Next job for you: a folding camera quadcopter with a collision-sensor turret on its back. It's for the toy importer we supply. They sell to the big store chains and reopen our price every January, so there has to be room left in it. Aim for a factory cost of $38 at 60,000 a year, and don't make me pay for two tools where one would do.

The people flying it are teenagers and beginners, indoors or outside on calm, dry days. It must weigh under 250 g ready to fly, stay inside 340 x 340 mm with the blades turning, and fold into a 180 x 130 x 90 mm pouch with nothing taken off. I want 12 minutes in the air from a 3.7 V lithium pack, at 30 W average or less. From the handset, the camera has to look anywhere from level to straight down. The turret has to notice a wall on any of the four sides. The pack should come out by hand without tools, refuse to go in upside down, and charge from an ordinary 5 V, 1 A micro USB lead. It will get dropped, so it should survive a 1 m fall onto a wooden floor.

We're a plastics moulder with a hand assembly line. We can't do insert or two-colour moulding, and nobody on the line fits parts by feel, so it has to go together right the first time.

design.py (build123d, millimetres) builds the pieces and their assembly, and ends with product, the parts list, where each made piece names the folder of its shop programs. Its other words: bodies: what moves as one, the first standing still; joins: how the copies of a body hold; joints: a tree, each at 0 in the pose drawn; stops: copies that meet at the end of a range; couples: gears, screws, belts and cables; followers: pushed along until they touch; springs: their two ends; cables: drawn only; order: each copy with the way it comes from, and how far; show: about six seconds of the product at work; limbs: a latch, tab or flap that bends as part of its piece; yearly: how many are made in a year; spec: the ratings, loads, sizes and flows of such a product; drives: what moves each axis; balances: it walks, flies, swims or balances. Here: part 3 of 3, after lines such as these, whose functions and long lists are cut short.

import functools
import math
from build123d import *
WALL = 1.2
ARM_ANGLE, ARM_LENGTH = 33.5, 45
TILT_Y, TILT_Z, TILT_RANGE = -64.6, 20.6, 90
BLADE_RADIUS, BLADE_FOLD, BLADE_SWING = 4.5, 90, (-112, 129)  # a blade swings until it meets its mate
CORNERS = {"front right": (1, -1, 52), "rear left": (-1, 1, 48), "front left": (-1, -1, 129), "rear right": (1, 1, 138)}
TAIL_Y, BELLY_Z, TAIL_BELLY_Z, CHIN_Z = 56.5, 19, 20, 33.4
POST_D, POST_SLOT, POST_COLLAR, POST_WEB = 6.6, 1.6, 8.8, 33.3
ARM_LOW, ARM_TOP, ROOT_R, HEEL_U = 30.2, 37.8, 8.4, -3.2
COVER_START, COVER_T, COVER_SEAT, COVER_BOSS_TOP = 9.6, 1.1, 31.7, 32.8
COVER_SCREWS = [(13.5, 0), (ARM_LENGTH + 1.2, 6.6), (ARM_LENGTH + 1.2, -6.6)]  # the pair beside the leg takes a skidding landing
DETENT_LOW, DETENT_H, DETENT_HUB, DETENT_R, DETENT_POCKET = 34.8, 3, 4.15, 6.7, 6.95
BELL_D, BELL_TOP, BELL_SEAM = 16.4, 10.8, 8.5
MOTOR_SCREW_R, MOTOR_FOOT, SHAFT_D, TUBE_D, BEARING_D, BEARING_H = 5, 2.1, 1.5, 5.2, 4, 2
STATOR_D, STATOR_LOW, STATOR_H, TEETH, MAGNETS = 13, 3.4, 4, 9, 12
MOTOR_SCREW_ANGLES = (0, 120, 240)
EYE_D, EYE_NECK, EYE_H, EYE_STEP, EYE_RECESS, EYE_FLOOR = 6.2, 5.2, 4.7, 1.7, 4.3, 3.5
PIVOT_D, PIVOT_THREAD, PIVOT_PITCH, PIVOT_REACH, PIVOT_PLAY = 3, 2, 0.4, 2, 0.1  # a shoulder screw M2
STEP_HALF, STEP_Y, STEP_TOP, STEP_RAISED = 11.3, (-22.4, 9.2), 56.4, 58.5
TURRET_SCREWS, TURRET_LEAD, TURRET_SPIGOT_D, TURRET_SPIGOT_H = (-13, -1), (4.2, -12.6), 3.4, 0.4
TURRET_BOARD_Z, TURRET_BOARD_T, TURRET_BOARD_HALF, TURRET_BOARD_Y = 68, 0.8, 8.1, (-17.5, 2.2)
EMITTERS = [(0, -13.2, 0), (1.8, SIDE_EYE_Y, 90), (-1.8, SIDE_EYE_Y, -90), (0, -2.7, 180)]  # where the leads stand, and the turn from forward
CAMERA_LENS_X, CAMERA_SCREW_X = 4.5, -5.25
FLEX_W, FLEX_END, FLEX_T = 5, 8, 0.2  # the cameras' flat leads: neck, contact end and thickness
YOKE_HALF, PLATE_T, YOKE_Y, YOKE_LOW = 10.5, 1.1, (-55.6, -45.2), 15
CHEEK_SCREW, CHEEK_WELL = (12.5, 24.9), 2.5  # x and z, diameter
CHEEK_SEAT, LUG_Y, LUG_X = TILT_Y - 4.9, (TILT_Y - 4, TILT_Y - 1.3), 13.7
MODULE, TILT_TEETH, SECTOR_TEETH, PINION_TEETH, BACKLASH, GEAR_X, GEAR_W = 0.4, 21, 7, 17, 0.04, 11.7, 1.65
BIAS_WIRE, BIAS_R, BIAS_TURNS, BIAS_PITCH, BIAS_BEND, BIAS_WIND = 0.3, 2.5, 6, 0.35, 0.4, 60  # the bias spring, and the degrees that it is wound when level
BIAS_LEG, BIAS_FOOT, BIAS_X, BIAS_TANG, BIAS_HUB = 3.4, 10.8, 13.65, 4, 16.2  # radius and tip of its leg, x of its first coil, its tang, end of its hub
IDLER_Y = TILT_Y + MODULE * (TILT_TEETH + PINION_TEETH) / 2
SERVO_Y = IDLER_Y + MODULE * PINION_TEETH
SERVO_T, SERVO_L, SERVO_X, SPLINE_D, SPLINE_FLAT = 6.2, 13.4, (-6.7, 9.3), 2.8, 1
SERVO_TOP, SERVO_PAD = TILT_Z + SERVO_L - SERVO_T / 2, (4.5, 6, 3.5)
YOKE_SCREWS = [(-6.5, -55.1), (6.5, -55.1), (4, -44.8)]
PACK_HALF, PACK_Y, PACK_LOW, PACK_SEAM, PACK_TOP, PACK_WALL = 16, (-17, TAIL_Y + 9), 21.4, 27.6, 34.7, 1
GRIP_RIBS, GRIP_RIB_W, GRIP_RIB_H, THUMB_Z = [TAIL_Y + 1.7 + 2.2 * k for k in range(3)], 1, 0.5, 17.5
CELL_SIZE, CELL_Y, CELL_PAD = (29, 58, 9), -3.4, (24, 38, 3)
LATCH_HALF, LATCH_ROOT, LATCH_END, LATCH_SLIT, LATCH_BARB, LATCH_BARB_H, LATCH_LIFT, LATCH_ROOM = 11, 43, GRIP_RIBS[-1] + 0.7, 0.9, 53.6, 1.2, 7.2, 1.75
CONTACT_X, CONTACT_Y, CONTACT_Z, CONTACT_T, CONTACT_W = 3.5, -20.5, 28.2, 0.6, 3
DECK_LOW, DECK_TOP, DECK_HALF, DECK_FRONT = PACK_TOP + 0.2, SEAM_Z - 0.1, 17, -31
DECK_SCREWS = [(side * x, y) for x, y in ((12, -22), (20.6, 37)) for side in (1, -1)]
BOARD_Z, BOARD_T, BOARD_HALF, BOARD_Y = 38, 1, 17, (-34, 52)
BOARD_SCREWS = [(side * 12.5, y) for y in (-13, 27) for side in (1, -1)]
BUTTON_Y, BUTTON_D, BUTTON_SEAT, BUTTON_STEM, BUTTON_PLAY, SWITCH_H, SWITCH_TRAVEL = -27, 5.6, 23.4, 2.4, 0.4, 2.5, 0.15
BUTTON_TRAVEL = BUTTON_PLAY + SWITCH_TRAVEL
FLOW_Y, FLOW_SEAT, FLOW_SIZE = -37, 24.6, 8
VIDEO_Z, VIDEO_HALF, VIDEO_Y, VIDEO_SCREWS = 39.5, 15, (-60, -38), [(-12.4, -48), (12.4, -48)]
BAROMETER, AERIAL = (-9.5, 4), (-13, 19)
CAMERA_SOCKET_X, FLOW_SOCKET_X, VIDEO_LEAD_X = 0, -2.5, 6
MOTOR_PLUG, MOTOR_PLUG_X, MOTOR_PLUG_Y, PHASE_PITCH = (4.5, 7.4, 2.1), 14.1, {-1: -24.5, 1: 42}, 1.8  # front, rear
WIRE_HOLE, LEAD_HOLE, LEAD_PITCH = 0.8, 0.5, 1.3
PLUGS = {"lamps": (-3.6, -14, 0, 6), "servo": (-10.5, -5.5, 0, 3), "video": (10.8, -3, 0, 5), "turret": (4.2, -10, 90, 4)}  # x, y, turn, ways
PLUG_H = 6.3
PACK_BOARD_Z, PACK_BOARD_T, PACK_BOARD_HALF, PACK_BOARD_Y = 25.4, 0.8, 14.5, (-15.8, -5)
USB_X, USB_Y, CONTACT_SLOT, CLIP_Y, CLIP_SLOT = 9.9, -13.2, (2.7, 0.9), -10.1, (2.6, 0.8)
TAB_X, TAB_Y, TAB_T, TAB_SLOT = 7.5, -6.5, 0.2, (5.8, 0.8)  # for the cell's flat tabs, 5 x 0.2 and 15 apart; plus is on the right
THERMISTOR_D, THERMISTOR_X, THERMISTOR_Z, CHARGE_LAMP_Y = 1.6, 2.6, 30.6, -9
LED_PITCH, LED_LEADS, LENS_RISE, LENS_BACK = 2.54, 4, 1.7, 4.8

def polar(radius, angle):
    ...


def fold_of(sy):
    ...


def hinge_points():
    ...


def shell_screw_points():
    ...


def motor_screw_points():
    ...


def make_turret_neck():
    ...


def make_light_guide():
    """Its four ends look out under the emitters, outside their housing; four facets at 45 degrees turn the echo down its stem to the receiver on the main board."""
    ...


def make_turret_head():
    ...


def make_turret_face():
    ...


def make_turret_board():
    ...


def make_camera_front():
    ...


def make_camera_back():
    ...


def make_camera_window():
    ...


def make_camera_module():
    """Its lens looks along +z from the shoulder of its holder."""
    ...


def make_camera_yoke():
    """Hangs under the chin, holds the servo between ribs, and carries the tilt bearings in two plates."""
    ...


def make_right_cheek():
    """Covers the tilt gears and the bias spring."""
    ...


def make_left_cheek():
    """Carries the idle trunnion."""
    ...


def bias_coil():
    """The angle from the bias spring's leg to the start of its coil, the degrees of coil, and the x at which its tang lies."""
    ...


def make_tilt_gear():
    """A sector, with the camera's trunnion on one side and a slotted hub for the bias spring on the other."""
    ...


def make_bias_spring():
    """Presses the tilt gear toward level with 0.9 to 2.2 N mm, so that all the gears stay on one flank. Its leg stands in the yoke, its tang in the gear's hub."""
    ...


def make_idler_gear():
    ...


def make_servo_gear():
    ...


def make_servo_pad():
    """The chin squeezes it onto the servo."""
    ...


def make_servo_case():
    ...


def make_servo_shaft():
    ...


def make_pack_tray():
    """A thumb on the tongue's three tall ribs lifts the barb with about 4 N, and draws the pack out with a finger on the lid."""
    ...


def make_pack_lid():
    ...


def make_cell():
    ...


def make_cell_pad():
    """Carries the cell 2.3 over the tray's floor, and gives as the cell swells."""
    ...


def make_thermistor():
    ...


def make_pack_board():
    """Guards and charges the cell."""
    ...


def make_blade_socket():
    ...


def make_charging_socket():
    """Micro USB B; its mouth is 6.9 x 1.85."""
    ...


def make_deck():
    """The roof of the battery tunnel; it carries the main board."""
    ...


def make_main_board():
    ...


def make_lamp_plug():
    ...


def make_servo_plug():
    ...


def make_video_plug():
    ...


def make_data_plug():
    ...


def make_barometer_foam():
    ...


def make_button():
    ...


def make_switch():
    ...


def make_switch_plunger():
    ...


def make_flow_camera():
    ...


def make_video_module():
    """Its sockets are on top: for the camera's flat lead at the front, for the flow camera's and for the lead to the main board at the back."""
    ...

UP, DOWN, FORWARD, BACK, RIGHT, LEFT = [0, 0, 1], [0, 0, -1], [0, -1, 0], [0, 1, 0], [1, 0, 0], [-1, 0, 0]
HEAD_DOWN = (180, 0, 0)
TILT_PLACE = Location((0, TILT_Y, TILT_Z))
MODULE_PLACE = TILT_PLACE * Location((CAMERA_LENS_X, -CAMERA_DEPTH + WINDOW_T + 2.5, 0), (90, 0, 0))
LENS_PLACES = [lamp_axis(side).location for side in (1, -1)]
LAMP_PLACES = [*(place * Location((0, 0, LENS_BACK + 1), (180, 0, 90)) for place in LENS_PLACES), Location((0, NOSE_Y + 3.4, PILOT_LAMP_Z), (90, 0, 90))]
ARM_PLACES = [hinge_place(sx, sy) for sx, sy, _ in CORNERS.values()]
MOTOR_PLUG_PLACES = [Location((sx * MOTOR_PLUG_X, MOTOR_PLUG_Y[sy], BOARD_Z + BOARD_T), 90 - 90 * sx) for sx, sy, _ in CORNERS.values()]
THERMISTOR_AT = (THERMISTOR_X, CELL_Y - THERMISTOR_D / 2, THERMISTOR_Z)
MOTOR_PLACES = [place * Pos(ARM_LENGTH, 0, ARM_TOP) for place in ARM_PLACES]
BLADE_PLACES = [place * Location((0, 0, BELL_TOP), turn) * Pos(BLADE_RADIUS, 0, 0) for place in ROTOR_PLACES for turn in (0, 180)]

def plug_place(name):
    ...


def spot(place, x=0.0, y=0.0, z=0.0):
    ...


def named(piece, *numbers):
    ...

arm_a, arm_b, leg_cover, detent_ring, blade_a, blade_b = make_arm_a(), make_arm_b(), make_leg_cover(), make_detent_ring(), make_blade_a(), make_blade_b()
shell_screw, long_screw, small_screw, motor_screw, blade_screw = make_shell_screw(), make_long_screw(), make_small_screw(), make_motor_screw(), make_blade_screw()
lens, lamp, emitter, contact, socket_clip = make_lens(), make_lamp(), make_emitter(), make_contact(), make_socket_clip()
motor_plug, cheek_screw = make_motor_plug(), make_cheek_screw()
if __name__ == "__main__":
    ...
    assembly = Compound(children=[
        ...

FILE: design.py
        *[place * Location((u, v, ARM_TOP - WALL), HEAD_DOWN) * motor_screw for place in ARM_PLACES for u, v in motor_screw_points()],  # Motor screw
        *[place * blade_a for place in BLADE_PLACES[:4]],  # Blade A
        *[place * blade_b for place in BLADE_PLACES[4:]],  # Blade B
        *[place * blade_screw for place in BLADE_PLACES],  # Blade screw
        Location() * make_turret_neck(),  # Turret neck-1
        Location() * make_light_guide(),  # Light guide-1
        Location() * make_turret_head(),  # Turret head-1
        Location() * make_turret_face(),  # Turret face-1
        Location((0, 0, TURRET_BOARD_Z)) * make_turret_board(),  # Turret board-1
        *[Location((x, y, TURRET_BOARD_Z), turn) * emitter for x, y, turn in EMITTERS],  # Infrared emitter
        *[place * lens for place in LENS_PLACES],  # Lens
        *[place * lamp for place in LAMP_PLACES],  # Lamp
        Location() * make_camera_yoke(),  # Camera yoke-1
        Location() * make_right_cheek(),  # Right cheek-1
        Location() * make_left_cheek(),  # Left cheek-1
        TILT_PLACE * make_camera_front(),  # Camera front-1
        TILT_PLACE * make_camera_back(),  # Camera back-1
        TILT_PLACE * make_camera_window(),  # Camera window-1
        MODULE_PLACE * make_camera_module(),  # Camera module-1
        TILT_PLACE * make_tilt_gear(),  # Tilt gear-1
        TILT_PLACE * make_bias_spring(),  # Bias spring-1
        Location((0, IDLER_Y, TILT_Z)) * make_idler_gear(),  # Idler gear-1
        Location((0, SERVO_Y, TILT_Z)) * make_servo_gear(),  # Servo gear-1
        Location((0, SERVO_Y, TILT_Z)) * make_servo_case(),  # Servo case-1
        Location((0, SERVO_Y, TILT_Z)) * make_servo_shaft(),  # Servo shaft-1
        Location((SERVO_X[1] - SERVO_PAD[0] / 2 - 0.2, SERVO_Y, SERVO_TOP)) * make_servo_pad(),  # Servo pad-1
        *[Location((side * CHEEK_SCREW[0], CHEEK_SEAT, CHEEK_SCREW[1]), (90, 0, 0)) * cheek_screw for side in (1, -1)],  # Cheek screw
        Location() * make_deck(),  # Deck-1
        Location((0, 0, BOARD_Z)) * make_main_board(),  # Main board-1
        *[Plane.YZ.location * Pos(CONTACT_Y, CONTACT_Z, side * CONTACT_X - CONTACT_T / 2) * contact for side in (1, -1)],  # Battery contact
        plug_place("lamps") * make_lamp_plug(),  # Lamp plug-1
        plug_place("servo") * make_servo_plug(),  # Servo plug-1
        plug_place("video") * make_video_plug(),  # Video plug-1
        plug_place("turret") * make_data_plug(),  # Data plug-1
        *[place * motor_plug for place in MOTOR_PLUG_PLACES],  # Motor plug
        Location((*BAROMETER, BOARD_Z + BOARD_T)) * make_barometer_foam(),  # Barometer foam-1
        Location((0, BUTTON_Y, 0)) * make_button(),  # Power button-1
        Location((0, BUTTON_Y, BOARD_Z)) * make_switch(),  # Power switch-1
        Location((0, BUTTON_Y, BOARD_Z)) * make_switch_plunger(),  # Switch plunger-1
        Location((0, FLOW_Y, FLOW_SEAT)) * make_flow_camera(),  # Flow camera-1
        Location((0, 0, VIDEO_Z)) * make_video_module(),  # Video module-1
        Location() * make_pack_tray(),  # Pack tray-1
        Location() * make_pack_lid(),  # Pack lid-1
        Location((0, CELL_Y, PACK_TOP - PACK_WALL)) * make_cell(),  # Cell-1
        Location((0, LATCH_ROOT - 2 - CELL_PAD[1] / 2, PACK_LOW + PACK_WALL)) * make_cell_pad(),  # Cell pad-1
        Location(THERMISTOR_AT) * make_thermistor(),  # Thermistor-1
        Location((0, 0, PACK_BOARD_Z)) * make_pack_board(),  # Pack board-1
        Location() * make_blade_socket(),  # Blade socket-1
        *[Location((side * CONTACT_X, CLIP_Y, CONTACT_Z)) * socket_clip for side in (1, -1)],  # Socket clip
        Location((USB_X, USB_Y, PACK_BOARD_Z + PACK_BOARD_T)) * make_charging_socket(),  # Charging socket-1
        *[Location((x, y, POST_WEB), HEAD_DOWN) * shell_screw for x, y in hinge_points()],  # Shell screw
        *[Location((x, y, seat), HEAD_DOWN) * shell_screw for x, y, seat, length in shell_screw_points() if length == 5],  # Shell screw
        *[Location((x, y, seat), HEAD_DOWN) * long_screw for x, y, seat, length in shell_screw_points() if length == 12],  # Long screw
        *[Location((0, y, STEP_TOP - WALL), HEAD_DOWN) * long_screw for y in TURRET_SCREWS],  # Long screw
        *[place * Location((u, v, COVER_SEAT), HEAD_DOWN) * small_screw for place in ARM_PLACES for u, v in COVER_SCREWS],  # Small screw
        TILT_PLACE * Location((CAMERA_SCREW_X, 1, 0), (-90, 0, 0)) * small_screw,  # Small screw-13
        *[Location((x, y, CHIN_Z + WALL)) * small_screw for x, y in YOKE_SCREWS],  # Small screw
        *[Location((x, y, DECK_TOP)) * small_screw for x, y in DECK_SCREWS],  # Small screw
        *[Location((x, y, BOARD_Z + BOARD_T)) * small_screw for x, y in BOARD_SCREWS],  # Small screw
        *[Location((x, y, VIDEO_Z + 0.8)) * small_screw for x, y in VIDEO_SCREWS],  # Small screw
    ])


# ---------------------------------------------------------------- The product
GREY, BLACK = "#4d525a plastic", "#232325 plastic"
MOTOR = "brushless outrunner motor 1304, 4500 rpm/V, 0.19 ohm, 3.7 V 6 A peak"
SERVO = "micro servo 1.7 g, 13.4 x 6.2 x 16, 3.7 V, 0.0075 N m, 120 degrees"
BLADE_SOCKET = "battery blade socket, 2 poles at 7 mm, 25 A"
SOCKET_COPIES = ["Blade socket-1", *named("Socket clip", 1, 2)]
SWITCH = "tactile switch 4.2 x 3.2 x 2.5 SMD, 1.6 N"
MOTOR_HOLES = [{"male": False, "d": 1.6, "pitch": 0.35, "from": [*polar(MOTOR_SCREW_R, angle), 0], "to": [*polar(MOTOR_SCREW_R, angle), MOTOR_FOOT]} for angle in MOTOR_SCREW_ANGLES]
BLADE_HOLES = [{"male": False, "d": PIVOT_THREAD, "pitch": PIVOT_PITCH, "from": [side * BLADE_RADIUS, 0, BELL_TOP], "to": [side * BLADE_RADIUS, 0, BELL_SEAM]} for side in (1, -1)]


def made(name, material, finish, **more):
    return {name: {"folder": name.lower().replace(" ", "_"), "material": material, "finish": finish, **more}}


def bought(name, sold_as, material, finish, grams, **more):
    return {name: {"bought": sold_as, "material": material, "finish": finish, "grams": grams, **more}}


pieces = {
    **made("Lower shell", "ABS", BLACK), **made("Upper shell", "ABS", GREY), **made("Deck", "ABS", BLACK),
    **made("Arm A", "PC-ABS", BLACK), **made("Arm B", "PC-ABS", BLACK), **made("Leg cover", "PC-ABS", BLACK),
    **made("Detent ring", "acetal (POM)", "white plastic", flexible=True),
    **made("Blade A", "PA6-GF30", GREY), **made("Blade B", "PA6-GF30", GREY),
    **made("Turret neck", "ABS", GREY), **made("Lens", "PC", "clear"),
    **made("Turret head", "ABS", GREY), **made("Turret face", "ABS", GREY),
    **made("Light guide", "PC", "black plastic"),  # a black grade that passes infrared
    **made("Bias spring", "spring steel", "steel", flexible=True),
    **made("Camera yoke", "ABS", GREY), **made("Right cheek", "ABS", GREY), **made("Left cheek", "ABS", GREY),
    **made("Camera front", "ABS", "black plastic"), **made("Camera back", "ABS", "black plastic"),
    **made("Camera window", "PC", "#2a2a28 plastic"),  # smoked, and clear enough for the lens
    **made("Tilt gear", "acetal (POM)", "black plastic"), **made("Idler gear", "PA6", "black plastic"), **made("Servo gear", "acetal (POM)", "black plastic"),
    **made("Pack tray", "ABS", BLACK), **made("Pack lid", "ABS", BLACK), **made("Power button", "ABS", GREY),
    **made("Battery contact", "brass C260", "tin"), **made("Main board", "FR4", "blue"), **made("Turret board", "FR4", "green"), **made("Pack board", "FR4", "green"),
    **bought("Motor base", MOTOR, "aluminium", "aluminium", 0.6, threads=MOTOR_HOLES), **bought("Motor stator", MOTOR, "steel", "steel", 1.75),
    **bought("Motor winding", MOTOR, "copper", "copper", 1.55), **bought("Motor bearing", MOTOR, "steel", "steel", 0.15),
    **bought("Motor bell", MOTOR, "aluminium", "aluminium", 0.9, threads=BLADE_HOLES), **bought("Motor ring", MOTOR, "steel", "aluminium", 1.15),
    **bought("Motor magnets", MOTOR, "neodymium", "nickel", 1.4), **bought("Motor clip", MOTOR, "steel", "steel", 0.011),
    **bought("Servo case", SERVO, "plastic", "black plastic", 1.6), **bought("Servo shaft", SERVO, "plastic", "white plastic", 0.1),
    **bought("Power switch", SWITCH, "plastic", "steel", 0.06), **bought("Switch plunger", SWITCH, "plastic", "black plastic", 0.01),
    **bought("Camera module", "camera module 1080p, 3.3 V 0.1 A", "plastic", "black plastic", 0.8),
    **bought("Flow camera", "optical-flow camera module, 3.3 V 0.03 A", "plastic", "black plastic", 0.8),
    **bought("Video module", "Wi-Fi video module 2.4 GHz, 3.7 V 0.4 A", "FR4", "green", 4),
    **bought("Cell", "lithium polymer pouch cell 3.7 V 1800 mAh 20C, 9 x 29 x 58", "lithium polymer", "aluminium", 37),
    **bought("Blade socket", BLADE_SOCKET, "plastic", "black plastic", 0.3), **bought("Socket clip", BLADE_SOCKET, "phosphor bronze", "gold", 0.08, flexible=True),
    **bought("Charging socket", "micro USB B socket SMD, 5 V 1 A", "steel", "steel", 0.25),
    **bought("Infrared emitter", "infrared LED 3 mm 940 nm, 20 degree beam, 1.3 V 100 mA 0.03 W in pulses, right-angle leads", "plastic", "black plastic", 0.12),
    **bought("Motor plug", "low wire-to-board socket and keyed plug, 3 ways at 1.8 mm, 5 A", "plastic", "black plastic", 0.15),
    **bought("Thermistor", "NTC thermistor bead 100k B4100, on insulated leads", "plastic", "black plastic", 0.03),
    **bought("Cell pad", "self-adhesive foam pad 24 x 38 x 3", "foam", "black foam", 0.25),
    **bought("Servo pad", "self-adhesive foam pad 4.5 x 6 x 3.5", "foam", "black foam", 0.02),
    **bought("Lamp plug", "JST SH socket and plug, 6 ways", "plastic", "white plastic", 0.2),
    **bought("Servo plug", "JST SH socket and plug, 3 ways", "plastic", "white plastic", 0.1),
    **bought("Video plug", "JST SH socket and plug, 5 ways", "plastic", "white plastic", 0.17),
    **bought("Data plug", "JST SH socket and plug, 4 ways", "plastic", "white plastic", 0.15),
    **bought("Barometer foam", "self-adhesive open-cell foam cap 6 x 6 x 3", "foam", "black foam", 0.01),
    **bought("Blade screw", "shoulder screw M2, shoulder 3 x 3.6, with locking patch", "steel", "blackened steel", 0.29, threads=[{"male": True, "d": PIVOT_THREAD, "pitch": PIVOT_PITCH, "from": [0, 0, 0], "to": [0, 0, -PIVOT_REACH]}]),
    "Lamp": {"bought": "LED 3", "finish": "clear"},
    "Motor screw": {"bought": "ISO7045 M1.6x3"},  # with a dry nylon locking patch
    "Shell screw": {"bought": "TAPPING 1.7x5"}, "Long screw": {"bought": "TAPPING 1.7x12"}, "Small screw": {"bought": "TAPPING 1.4x4"}, "Cheek screw": {"bought": "TAPPING 1.2x3"},
}

CAMERA = ["Camera front-1", "Camera back-1", "Camera window-1", "Camera module-1", "Small screw-13", "Tilt gear-1"]
bodies = {"frame": ["Lower shell-1"], "camera": CAMERA, "idler": ["Idler gear-1"], "servo output": ["Servo shaft-1", "Servo gear-1"],
          "battery": ["Pack tray-1", "Pack lid-1", "Cell-1", "Cell pad-1", "Thermistor-1", "Pack board-1", "Charging socket-1", *SOCKET_COPIES], "button": ["Power button-1"], "plunger": ["Switch plunger-1"]}
joints = [
    {"name": "camera tilt", "type": "hinge", "on": "frame", "moves": "camera", "at": [0, TILT_Y, TILT_Z], "axis": RIGHT, "range": [0, TILT_RANGE]},
    {"name": "idler", "type": "hinge", "on": "frame", "moves": "idler", "at": [GEAR_X, IDLER_Y, TILT_Z], "axis": RIGHT},
    {"name": "servo", "type": "hinge", "on": "frame", "moves": "servo output", "at": [SERVO_X[1], SERVO_Y, TILT_Z], "axis": RIGHT},
    {"name": "battery", "type": "slide", "on": "frame", "moves": "battery", "at": [0, TAIL_Y, PACK_SEAM], "axis": BACK, "range": [0, 75], "comes_out": True, "after": {"latch": LATCH_LIFT}},
    {"name": "power button", "type": "slide", "on": "frame", "moves": "button", "at": [0, BUTTON_Y, BUTTON_SEAT], "axis": UP, "range": [0, BUTTON_TRAVEL]},
    {"name": "power switch", "type": "slide", "on": "frame", "moves": "plunger", "at": [0, BUTTON_Y, BOARD_Z - SWITCH_H], "axis": UP, "range": [0, SWITCH_TRAVEL]},
]
drives = [{"joint": "camera tilt", "by": ["Servo case-1", "Servo shaft-1"], "rated": 0.005, "peak": 0.008, "speed": 60, "brake": False}]
stops, cables, arm_groups, blade_steps, stowed = [], [], [], [], {}


def wire(d, colour, *through):
    cables.append({"d": d, "finish": f"{colour} plastic", "through": [list(point) for point in through]})


def phase_wires(corner, sx, sy, place, plug):
    """From the winding down into the arm, round the post, under the root, and along the shoulder to the motor's plug on the main board."""
    arm, hand = f"{corner} arm", -sx * sy
    for k in range(3):
        at, beside = lambda u, v, z: spot(place, u, hand * v, z), k - 1
        end = spot(plug, MOTOR_PLUG[0] / 2, sx * beside * PHASE_PITCH, 1.2)
        inside = [(25.5, 41.7 + beside, 30.4), (20.6, 41.9 + 1.5 * beside, 35.4), (18.3, end[1], 38.8)] if sy > 0 else [(26, -44 + 1.2 * beside, 29.6), (21.5, -36.5 + 1.4 * beside, 35.5), (21 + 1.2 * beside, end[1] - 3.2, 39.4)]
        wire(0.9, ("red", "black", "white")[1 + sx * beside], (arm, at(ARM_LENGTH - 4.7, 1.05 * beside, ARM_TOP + STATOR_LOW - 1.1), DOWN), (arm, at(ARM_LENGTH - 5.6, 1.05 * beside, ARM_TOP - 1)), (arm, at(36.2, 2.6 + 0.5 * beside, 33.9 + beside)),
             (arm, at(32, 4, 33.6 + beside)), (arm, at(COVER_SCREWS[0][0], 4.4, 32.9 + beside)), (arm, at(*polar(5.9, 42), 31.9 + beside)), (arm, at(*polar(5.8 + 0.6 * beside, 78), 31 + 0.7 * beside)), (arm, at(*polar(6.1 + 0.95 * beside, 114), 29.2)),
             ("frame", at(-13, 1.1 * beside, 28.9)), *(("frame", [sx * x, y, z]) for x, y, z in inside), ("frame", end, [-sx, 0, 0]))


for n, (corner, (sx, sy, blades_at)) in enumerate(CORNERS.items(), 1):
    hand, way = "A" if sx * sy < 0 else "B", -sx * sy
    arm, axis = f"Arm {hand}-{2 - n % 2}", [0, 0, way]
    blades = named(f"Blade {hand}", 3 - 2 * (n % 2), 4 - 2 * (n % 2))
    stator_parts = [f"Motor base-{n}", f"Motor stator-{n}", f"Motor winding-{n}", *named("Motor bearing", 2 * n - 1, 2 * n)]
    rotor_parts = [f"Motor bell-{n}", f"Motor ring-{n}", f"Motor magnets-{n}", f"Motor clip-{n}"]
    motor_screws, cover_screws, blade_screws = named("Motor screw", 3 * n - 2, 3 * n - 1, 3 * n), named("Small screw", 3 * n - 2, 3 * n - 1, 3 * n), named("Blade screw", 2 * n - 1, 2 * n)
    bodies[f"{corner} arm"] = [arm, f"Leg cover-{n}", *stator_parts, *motor_screws, *cover_screws]
    bodies[f"{corner} rotor"] = rotor_parts + blade_screws
    # To fold, the rotor is set square to its arm and both blades are laid back along it.
    across = (ARM_PLACES[n - 1].orientation.Z + 90 - blades_at + 90) % 180 - 90
    first = BLADE_FOLD if math.cos(math.radians(blades_at + across - ARM_PLACES[n - 1].orientation.Z - 90)) > 0 else -BLADE_FOLD
    stowed[corner] = {f"{corner} rotor": round(way * across, 1), f"{corner} blade 1": first, f"{corner} blade 2": -first}
    joints.append({"name": f"{corner} fold", "type": "hinge", "on": "frame", "moves": f"{corner} arm", "at": spot(ARM_PLACES[n - 1], z=DETENT_LOW), "axis": axis, "range": [0, fold_of(sy)], "after": stowed[corner], "holds_by": [f"Detent ring-{n}", arm]})
    joints.append({"name": f"{corner} rotor", "type": "hinge", "on": f"{corner} arm", "moves": f"{corner} rotor", "at": spot(MOTOR_PLACES[n - 1], z=STATOR_LOW), "axis": axis})
    for k, blade in enumerate(blades):  # spinning flings them out
        bodies[f"{corner} blade {k + 1}"] = [blade]
        joints.append({"name": f"{corner} blade {k + 1}", "type": "hinge", "on": f"{corner} rotor", "moves": f"{corner} blade {k + 1}", "at": spot(BLADE_PLACES[2 * n - 2 + k], z=EYE_STEP), "axis": UP, "range": sorted(way * end for end in BLADE_SWING), "holds_by": "load"})
    drives.append({"joint": f"{corner} rotor", "by": [f"Motor stator-{n}", f"Motor magnets-{n}"], "rated": 0.008, "peak": 0.0106, "speed": 55000, "brake": False})
    stops += [{"joint": f"{corner} fold", "at": angle, "between": [arm, "Lower shell-1"]} for angle in (0, fold_of(sy))]
    arm_groups.append({"group": f"{corner} arm", "steps": [{"put": [arm]}, {"put": stator_parts + rotor_parts, "from": UP, "travel": 15}, {"put": motor_screws, "from": DOWN, "travel": 12},
                                                         {"put": [f"Leg cover-{n}"], "from": DOWN, "travel": 10}, {"put": cover_screws, "from": DOWN, "travel": 8}]})
    blade_steps += [{"put": blades, "from": UP, "travel": 10}, {"put": blade_screws, "from": UP, "travel": 10}]
    phase_wires(corner, sx, sy, ARM_PLACES[n - 1], MOTOR_PLUG_PLACES[n - 1])


def into_plug(name, way):
    """The last points of a lead that comes from the front and drops into one way of a plug."""
    x, y, z = spot(plug_place(name), way - (PLUGS[name][3] + 1) / 2, 0.2, PLUG_H)
    return ("frame", [x, y - 7, z + 2.2]), ("frame", [x, y - 2.2, z + 2.6]), ("frame", [x, y, z], DOWN)


# Supply rails:
#   VBAT 3.7 V, 7 A hovering, 17.5 A at full throttle (20 A when full): cell, cut-out on the pack board (43 A cold, 34 A hot), two blade contacts, planes of the main board.
#     Four bridges of 5 A, each with its own controller that holds its motor to 5 A, feed the motors through the motor plugs and three 26 AWG wires each; back voltage stands for an encoder.
#     With 0.22 ohm of cell, cut-out, bridge and wire to each motor, the rotors hover at 6300 rpm and reach 8500 rpm and 390 g of thrust at 3.7 V, 9200 rpm when full.
#   VSW 3.7 V, 0.8 A, switched from VBAT by the processor: video module (video plug), tilt servo (servo plug), three lamps (lamp plug).
#   3.0 V, 0.2 A, from a regulator: flight processor, inertial sensor, barometer, radio, infrared receiver, motor controllers, and the turret board (data plug).
#   5 V, 0.9 A, from the micro USB socket while the pack is out: its switching charger, which watches the thermistor on the cell.
#   3.3 V, 0.13 A, from the video module: both cameras, each through one flat lead.
#   The power button wakes the processor, or has it stop the drives and sleep. Only pulling the pack cuts everything off.
for n, place in enumerate(LAMP_PLACES):
    for k, colour in enumerate(("red", "black")):
        x, y, z = spot(place, LED_PITCH * (k - 0.5), 0, -LED_LEADS + 0.6)
        wire(0.7, colour, ("frame", [x, y, z]), ("frame", [0.6 * x, y + 2, z + 0.5]), ("frame", [(5, -9, -2)[n] + 0.9 * k, -48, 45.5]), *into_plug("lamps", (5, 1, 3)[n] + k))
for k, colour in enumerate(("brown", "red", "orange")):
    x = -3.2 + 0.9 * k
    wire(0.7, colour, ("frame", [x, SERVO_Y, SERVO_TOP], UP), ("frame", [x, SERVO_Y + 0.6, CHIN_Z + 1.8]), ("frame", [x - 4, -43, 37.5]), ("frame", [x - 7.5, -36.2, 39.5]), ("frame", [x - 8.3, -30, 44.5]), *into_plug("servo", k + 1))
for k, colour in enumerate(("red", "black", "yellow", "white", "black")):
    wire(0.7, colour, ("frame", [VIDEO_LEAD_X + k - 2, VIDEO_Y[1] - 0.5, VIDEO_Z + 2.2], BACK), ("frame", [6 + k, -26, 44]), *into_plug("video", k + 1))
for k, colour in enumerate(("red", "black", "yellow", "white")):
    x, y, z = spot(plug_place("turret"), k - 1.5, 0.2, PLUG_H)
    beside, start = 0.8 * (k - 1.5), TURRET_LEAD[1] + (k - 1.5) * LEAD_PITCH
    loop = [(TURRET_LEAD[0], start, 55), (7 - beside, -6, 53.2), (7 - beside, 1, 52.2), (3.5, 4.5 - beside, 50.4), (2.6 + beside, -1.5, 49.4), (x, y + 2.5, z + 3.2 - beside / 2)]  # lets the upper shell be lifted to unplug it
    wire(0.7, colour, ("frame", [TURRET_LEAD[0], start, TURRET_BOARD_Z], DOWN), *(("frame", list(point)) for point in loop), ("frame", [x, y, z], DOWN))
# Each flat lead loops round an edge of the video module into a socket on top of it.
riser_y, socket_z = YOKE_Y[0] + 1.7, VIDEO_Z + 1.4

wire(FLEX_T, "orange", ("camera", spot(MODULE_PLACE, z=-2), BACK), *(("camera", spot(TILT_PLACE, *point)) for point in ((2, -0.2, -1.2), (0, 2, -2.8), (0, 5, -3))),
     ("frame", [0, YOKE_Y[0], TILT_Z + 2.2]), ("frame", [0, riser_y, TILT_Z + 5], UP), ("frame", [0, riser_y, CHIN_Z + WALL], UP),
     *(("frame", [CAMERA_SOCKET_X, VIDEO_Y[0] + y, z]) for y, z in ((2.5, 37.3), (-2.5, 37.9), (-4, 40.4), (-2.2, 41.6))), ("frame", [CAMERA_SOCKET_X, VIDEO_Y[0] + 1.5, socket_z], BACK))
wire(FLEX_T, "orange", ("frame", [0, FLOW_Y - 2, FLOW_SEAT + 3], UP), *(("frame", [FLOW_SOCKET_X, VIDEO_Y[1] + y, z]) for y, z in ((-3, 33), (0.5, 36.6), (3, 39.6), (2.4, 41.6))), ("frame", [FLOW_SOCKET_X, VIDEO_Y[1] - 1.5, socket_z], FORWARD))
wire(0.8, "grey", ("frame", [11.5, VIDEO_Y[1] - 2, VIDEO_Z + 0.8], UP), ("frame", [15, -39, 44.5]), ("frame", [24, -22, 46]))  # the video aerial
wire(0.8, "grey", ("frame", [*AERIAL, BOARD_Z + BOARD_T], UP), ("frame", [-11.5, 23, 44.5]), ("frame", [-9, 47, 43.5]))  # the control aerial
for side, colour in ((1, "red"), (-1, "black")):  # the cell's flat tabs, and the thermistor's leads
    wire(TAB_T, colour, ("battery", [side * TAB_X, CELL_Y, PACK_TOP - PACK_WALL - CELL_SIZE[2] / 2], FORWARD), ("battery", [side * TAB_X, TAB_Y, PACK_BOARD_Z + PACK_BOARD_T], DOWN))
    wire(0.3, "black", ("battery", [THERMISTOR_X + side * 0.25, THERMISTOR_AT[1], THERMISTOR_Z - 1.8], DOWN), ("battery", [THERMISTOR_X + side * LEAD_PITCH / 2, TAB_Y + 0.7, PACK_SEAM + 0.3]),
         ("battery", [THERMISTOR_X + side * LEAD_PITCH / 2, TAB_Y, PACK_BOARD_Z + PACK_BOARD_T], DOWN))

PLUG_COPIES = ["Lamp plug-1", "Servo plug-1", "Video plug-1", "Data plug-1", *named("Motor plug", 1, 2, 3, 4)]
EMITTER_COPIES = named("Infrared emitter", 1, 2, 3, 4)
joins = [
    ["Turret face-1", "Turret head-1", "glue"], ["Lens-1", "Upper shell-1", "glue"], ["Lens-2", "Upper shell-1", "glue"],
    ["Lamp-1", "Lens-1", "glue"], ["Lamp-2", "Lens-2", "glue"], ["Lamp-3", "Upper shell-1", "glue"],
    ["Camera window-1", "Camera front-1", "glue"], ["Camera module-1", "Camera front-1", "glue"], ["Servo pad-1", "Servo case-1", "glue"],
    ["Flow camera-1", "Lower shell-1", "glue"], ["Barometer foam-1", "Main board-1", "glue"],
    ["Pack lid-1", "Pack tray-1", "weld"],  # by ultrasound
    ["Cell-1", "Pack lid-1", "glue"], ["Cell pad-1", "Pack tray-1", "glue"], ["Thermistor-1", "Cell-1", "glue"], ["Pack board-1", "Pack tray-1", "glue"],
    *([copy, "Main board-1", "solder"] for copy in ("Battery contact-1", "Battery contact-2", "Power switch-1", *PLUG_COPIES)),
    *([copy, "Turret board-1", "solder"] for copy in EMITTER_COPIES),
    *([copy, "Pack board-1", "solder"] for copy in ("Charging socket-1", *SOCKET_COPIES[1:])),
]
order = [
    *arm_groups,
    {"group": "camera", "steps": [{"put": ["Camera front-1"]}, {"put": ["Camera module-1"], "from": BACK, "travel": 12}, {"put": ["Camera window-1"], "from": FORWARD, "travel": 5},
                                  {"put": ["Camera back-1"], "from": BACK, "travel": 10}, {"put": ["Small screw-13"], "from": BACK, "travel": 12}]},
    {"group": "gimbal", "steps": [{"put": ["Camera yoke-1"]}, {"put": ["Servo case-1", "Servo shaft-1"], "from": UP, "travel": 20}, {"put": ["Servo pad-1"], "from": UP, "travel": 6}, {"put": ["@camera"], "from": FORWARD, "travel": 20},
                                  {"put": ["Tilt gear-1"], "from": RIGHT, "travel": 8}, {"put": ["Servo gear-1"], "from": RIGHT, "travel": 5}, {"put": ["Idler gear-1"], "from": RIGHT, "travel": 5}, {"put": ["Bias spring-1"], "from": RIGHT, "travel": 7},
                                  {"put": ["Right cheek-1"], "from": RIGHT, "travel": 8}, {"put": ["Left cheek-1"], "from": LEFT, "travel": 10}, {"put": named("Cheek screw", 1, 2), "from": FORWARD, "travel": 8}]},
    {"group": "main board", "steps": [{"put": ["Main board-1"]}, {"put": [*PLUG_COPIES, "Barometer foam-1"], "from": UP, "travel": 8}, {"put": ["Power switch-1", "Switch plunger-1"], "from": DOWN, "travel": 5},
                                      {"put": named("Battery contact", 1, 2), "from": DOWN, "travel": 5}]},
    {"group": "sensor", "steps": [{"put": ["Turret board-1"]}, {"put": EMITTER_COPIES, "from": UP, "travel": 8}]},
    {"group": "turret", "steps": [{"put": ["Turret head-1"]}, {"put": ["@sensor"], "from": FORWARD, "travel": 28}, {"put": ["Turret face-1"], "from": FORWARD, "travel": 5}]},
    *({"group": f"corner lamp {n}", "steps": [{"put": [f"Lens-{n}"]}, {"put": [f"Lamp-{n}"], "from": BACK, "travel": 8}]} for n in (1, 2)),
    {"group": "top", "steps": [{"put": ["Upper shell-1"]}, {"put": ["Lamp-3"], "from": BACK, "travel": 8},
                               *({"put": [f"@corner lamp {n}"], "from": FORWARD, "travel": 18} for n in (1, 2)),
                               {"put": ["Turret neck-1"], "from": UP, "travel": 6}, {"put": ["Light guide-1"], "from": UP, "travel": 22}, {"put": ["@turret"], "from": UP, "travel": 6}, {"put": named("Long screw", 3, 4), "from": DOWN, "travel": 32}]},
    {"group": "charger", "steps": [{"put": ["Pack board-1"]}, {"put": [*SOCKET_COPIES, "Charging socket-1"], "from": UP, "travel": 5}]},
    {"group": "cell", "steps": [{"put": ["Cell-1"]}, {"put": ["Thermistor-1"], "from": FORWARD, "travel": 4}]},
    {"group": "battery", "steps": [{"put": ["Pack tray-1"]}, {"put": ["@charger"], "from": UP, "travel": 8}, {"put": ["Cell pad-1"], "from": UP, "travel": 8}, {"put": ["@cell"], "from": UP, "travel": 12}, {"put": ["Pack lid-1"], "from": UP, "travel": 12}]},
    {"put": ["Lower shell-1"]}, {"put": ["@gimbal"], "from": DOWN, "travel": 20}, {"put": named("Small screw", 14, 15, 16), "from": UP, "travel": 10},
    {"put": ["Flow camera-1", "Power button-1"], "from": UP, "travel": 25}, {"put": ["Deck-1"], "from": UP, "travel": 15}, {"put": named("Small screw", 17, 18, 19, 20), "from": UP, "travel": 10},
    *({"put": [f"@{corner} arm"], "from": UP, "travel": 12} for corner in CORNERS), {"put": named("Detent ring", 1, 2, 3, 4), "from": UP, "travel": 6},
    {"put": ["@main board"], "from": UP, "travel": 16}, {"put": ["Video module-1"], "from": UP, "travel": 8}, {"put": named("Small screw", *range(21, 27)), "from": UP, "travel": 10},
    {"put": ["@top"], "from": UP, "travel": 20}, {"put": [*named("Shell screw", *range(1, 9)), *named("Long screw", 1, 2)], "from": DOWN, "travel": 22},
    *blade_steps, {"put": ["@battery"], "from": BACK, "travel": 80},
]
spun = {f"{corner} rotor": 720 for corner in CORNERS}
product = {
    "name": "Folding camera quadcopter with collision-sensor turret",
    "yearly": 60000,
    "pieces": pieces, "bodies": bodies, "joins": joins, "joints": joints, "stops": stops, "drives": drives, "cables": cables, "order": order,
    "couples": [{"follows": "idler", "drive": "camera tilt", "ratio": -TILT_TEETH / PINION_TEETH, "between": ["Idler gear-1", "Tilt gear-1"]},
                {"follows": "servo", "drive": "idler", "ratio": -1, "between": ["Servo gear-1", "Idler gear-1"]}],
    "followers": [{"joint": "power switch", "between": ["Switch plunger-1", "Power button-1"], "toward": -1}],
    "limbs": [{"name": "latch", "of": "Pack tray-1", "box": [[-LATCH_HALF - 0.3, LATCH_ROOT, THUMB_Z - 1], [LATCH_HALF + 0.3, LATCH_END + 0.3, PACK_LOW + PACK_WALL + 0.3]],
               "at": [0, LATCH_ROOT, PACK_LOW + PACK_WALL / 2], "axis": RIGHT, "range": [0, LATCH_LIFT]}],
    "springs": [{"copy": "Bias spring-1", "from": ["frame", spot(TILT_PLACE, BIAS_FOOT, -BIAS_LEG)], "to": ["camera", spot(TILT_PLACE, bias_coil()[2], BIAS_BEND, BIAS_TANG - BIAS_R)]}],
    "balances": True,
    "show": [{"move": {"power button": BUTTON_TRAVEL}, "seconds": 0.2}, {"move": {"power button": 0}, "light": True, "seconds": 0.2},
             {"move": {**spun, "camera tilt": TILT_RANGE}, "seconds": 2, "steady": True},
             {"move": {**{rotor: 2 * turn for rotor, turn in spun.items()}, "camera tilt": 0}, "seconds": 1.5, "steady": True},
             {"move": {joint: value + 2 * spun.get(joint, 0) for pose in stowed.values() for joint, value in pose.items()}, "seconds": 1},
             {"move": {f"{corner} fold": fold_of(sy) for corner, (_, sy, _) in CORNERS.items()}, "seconds": 1.5}],
    "spec": {"grams": 215, "volts": 3.7, "watts": 30, "run_hours": 0.2},
}
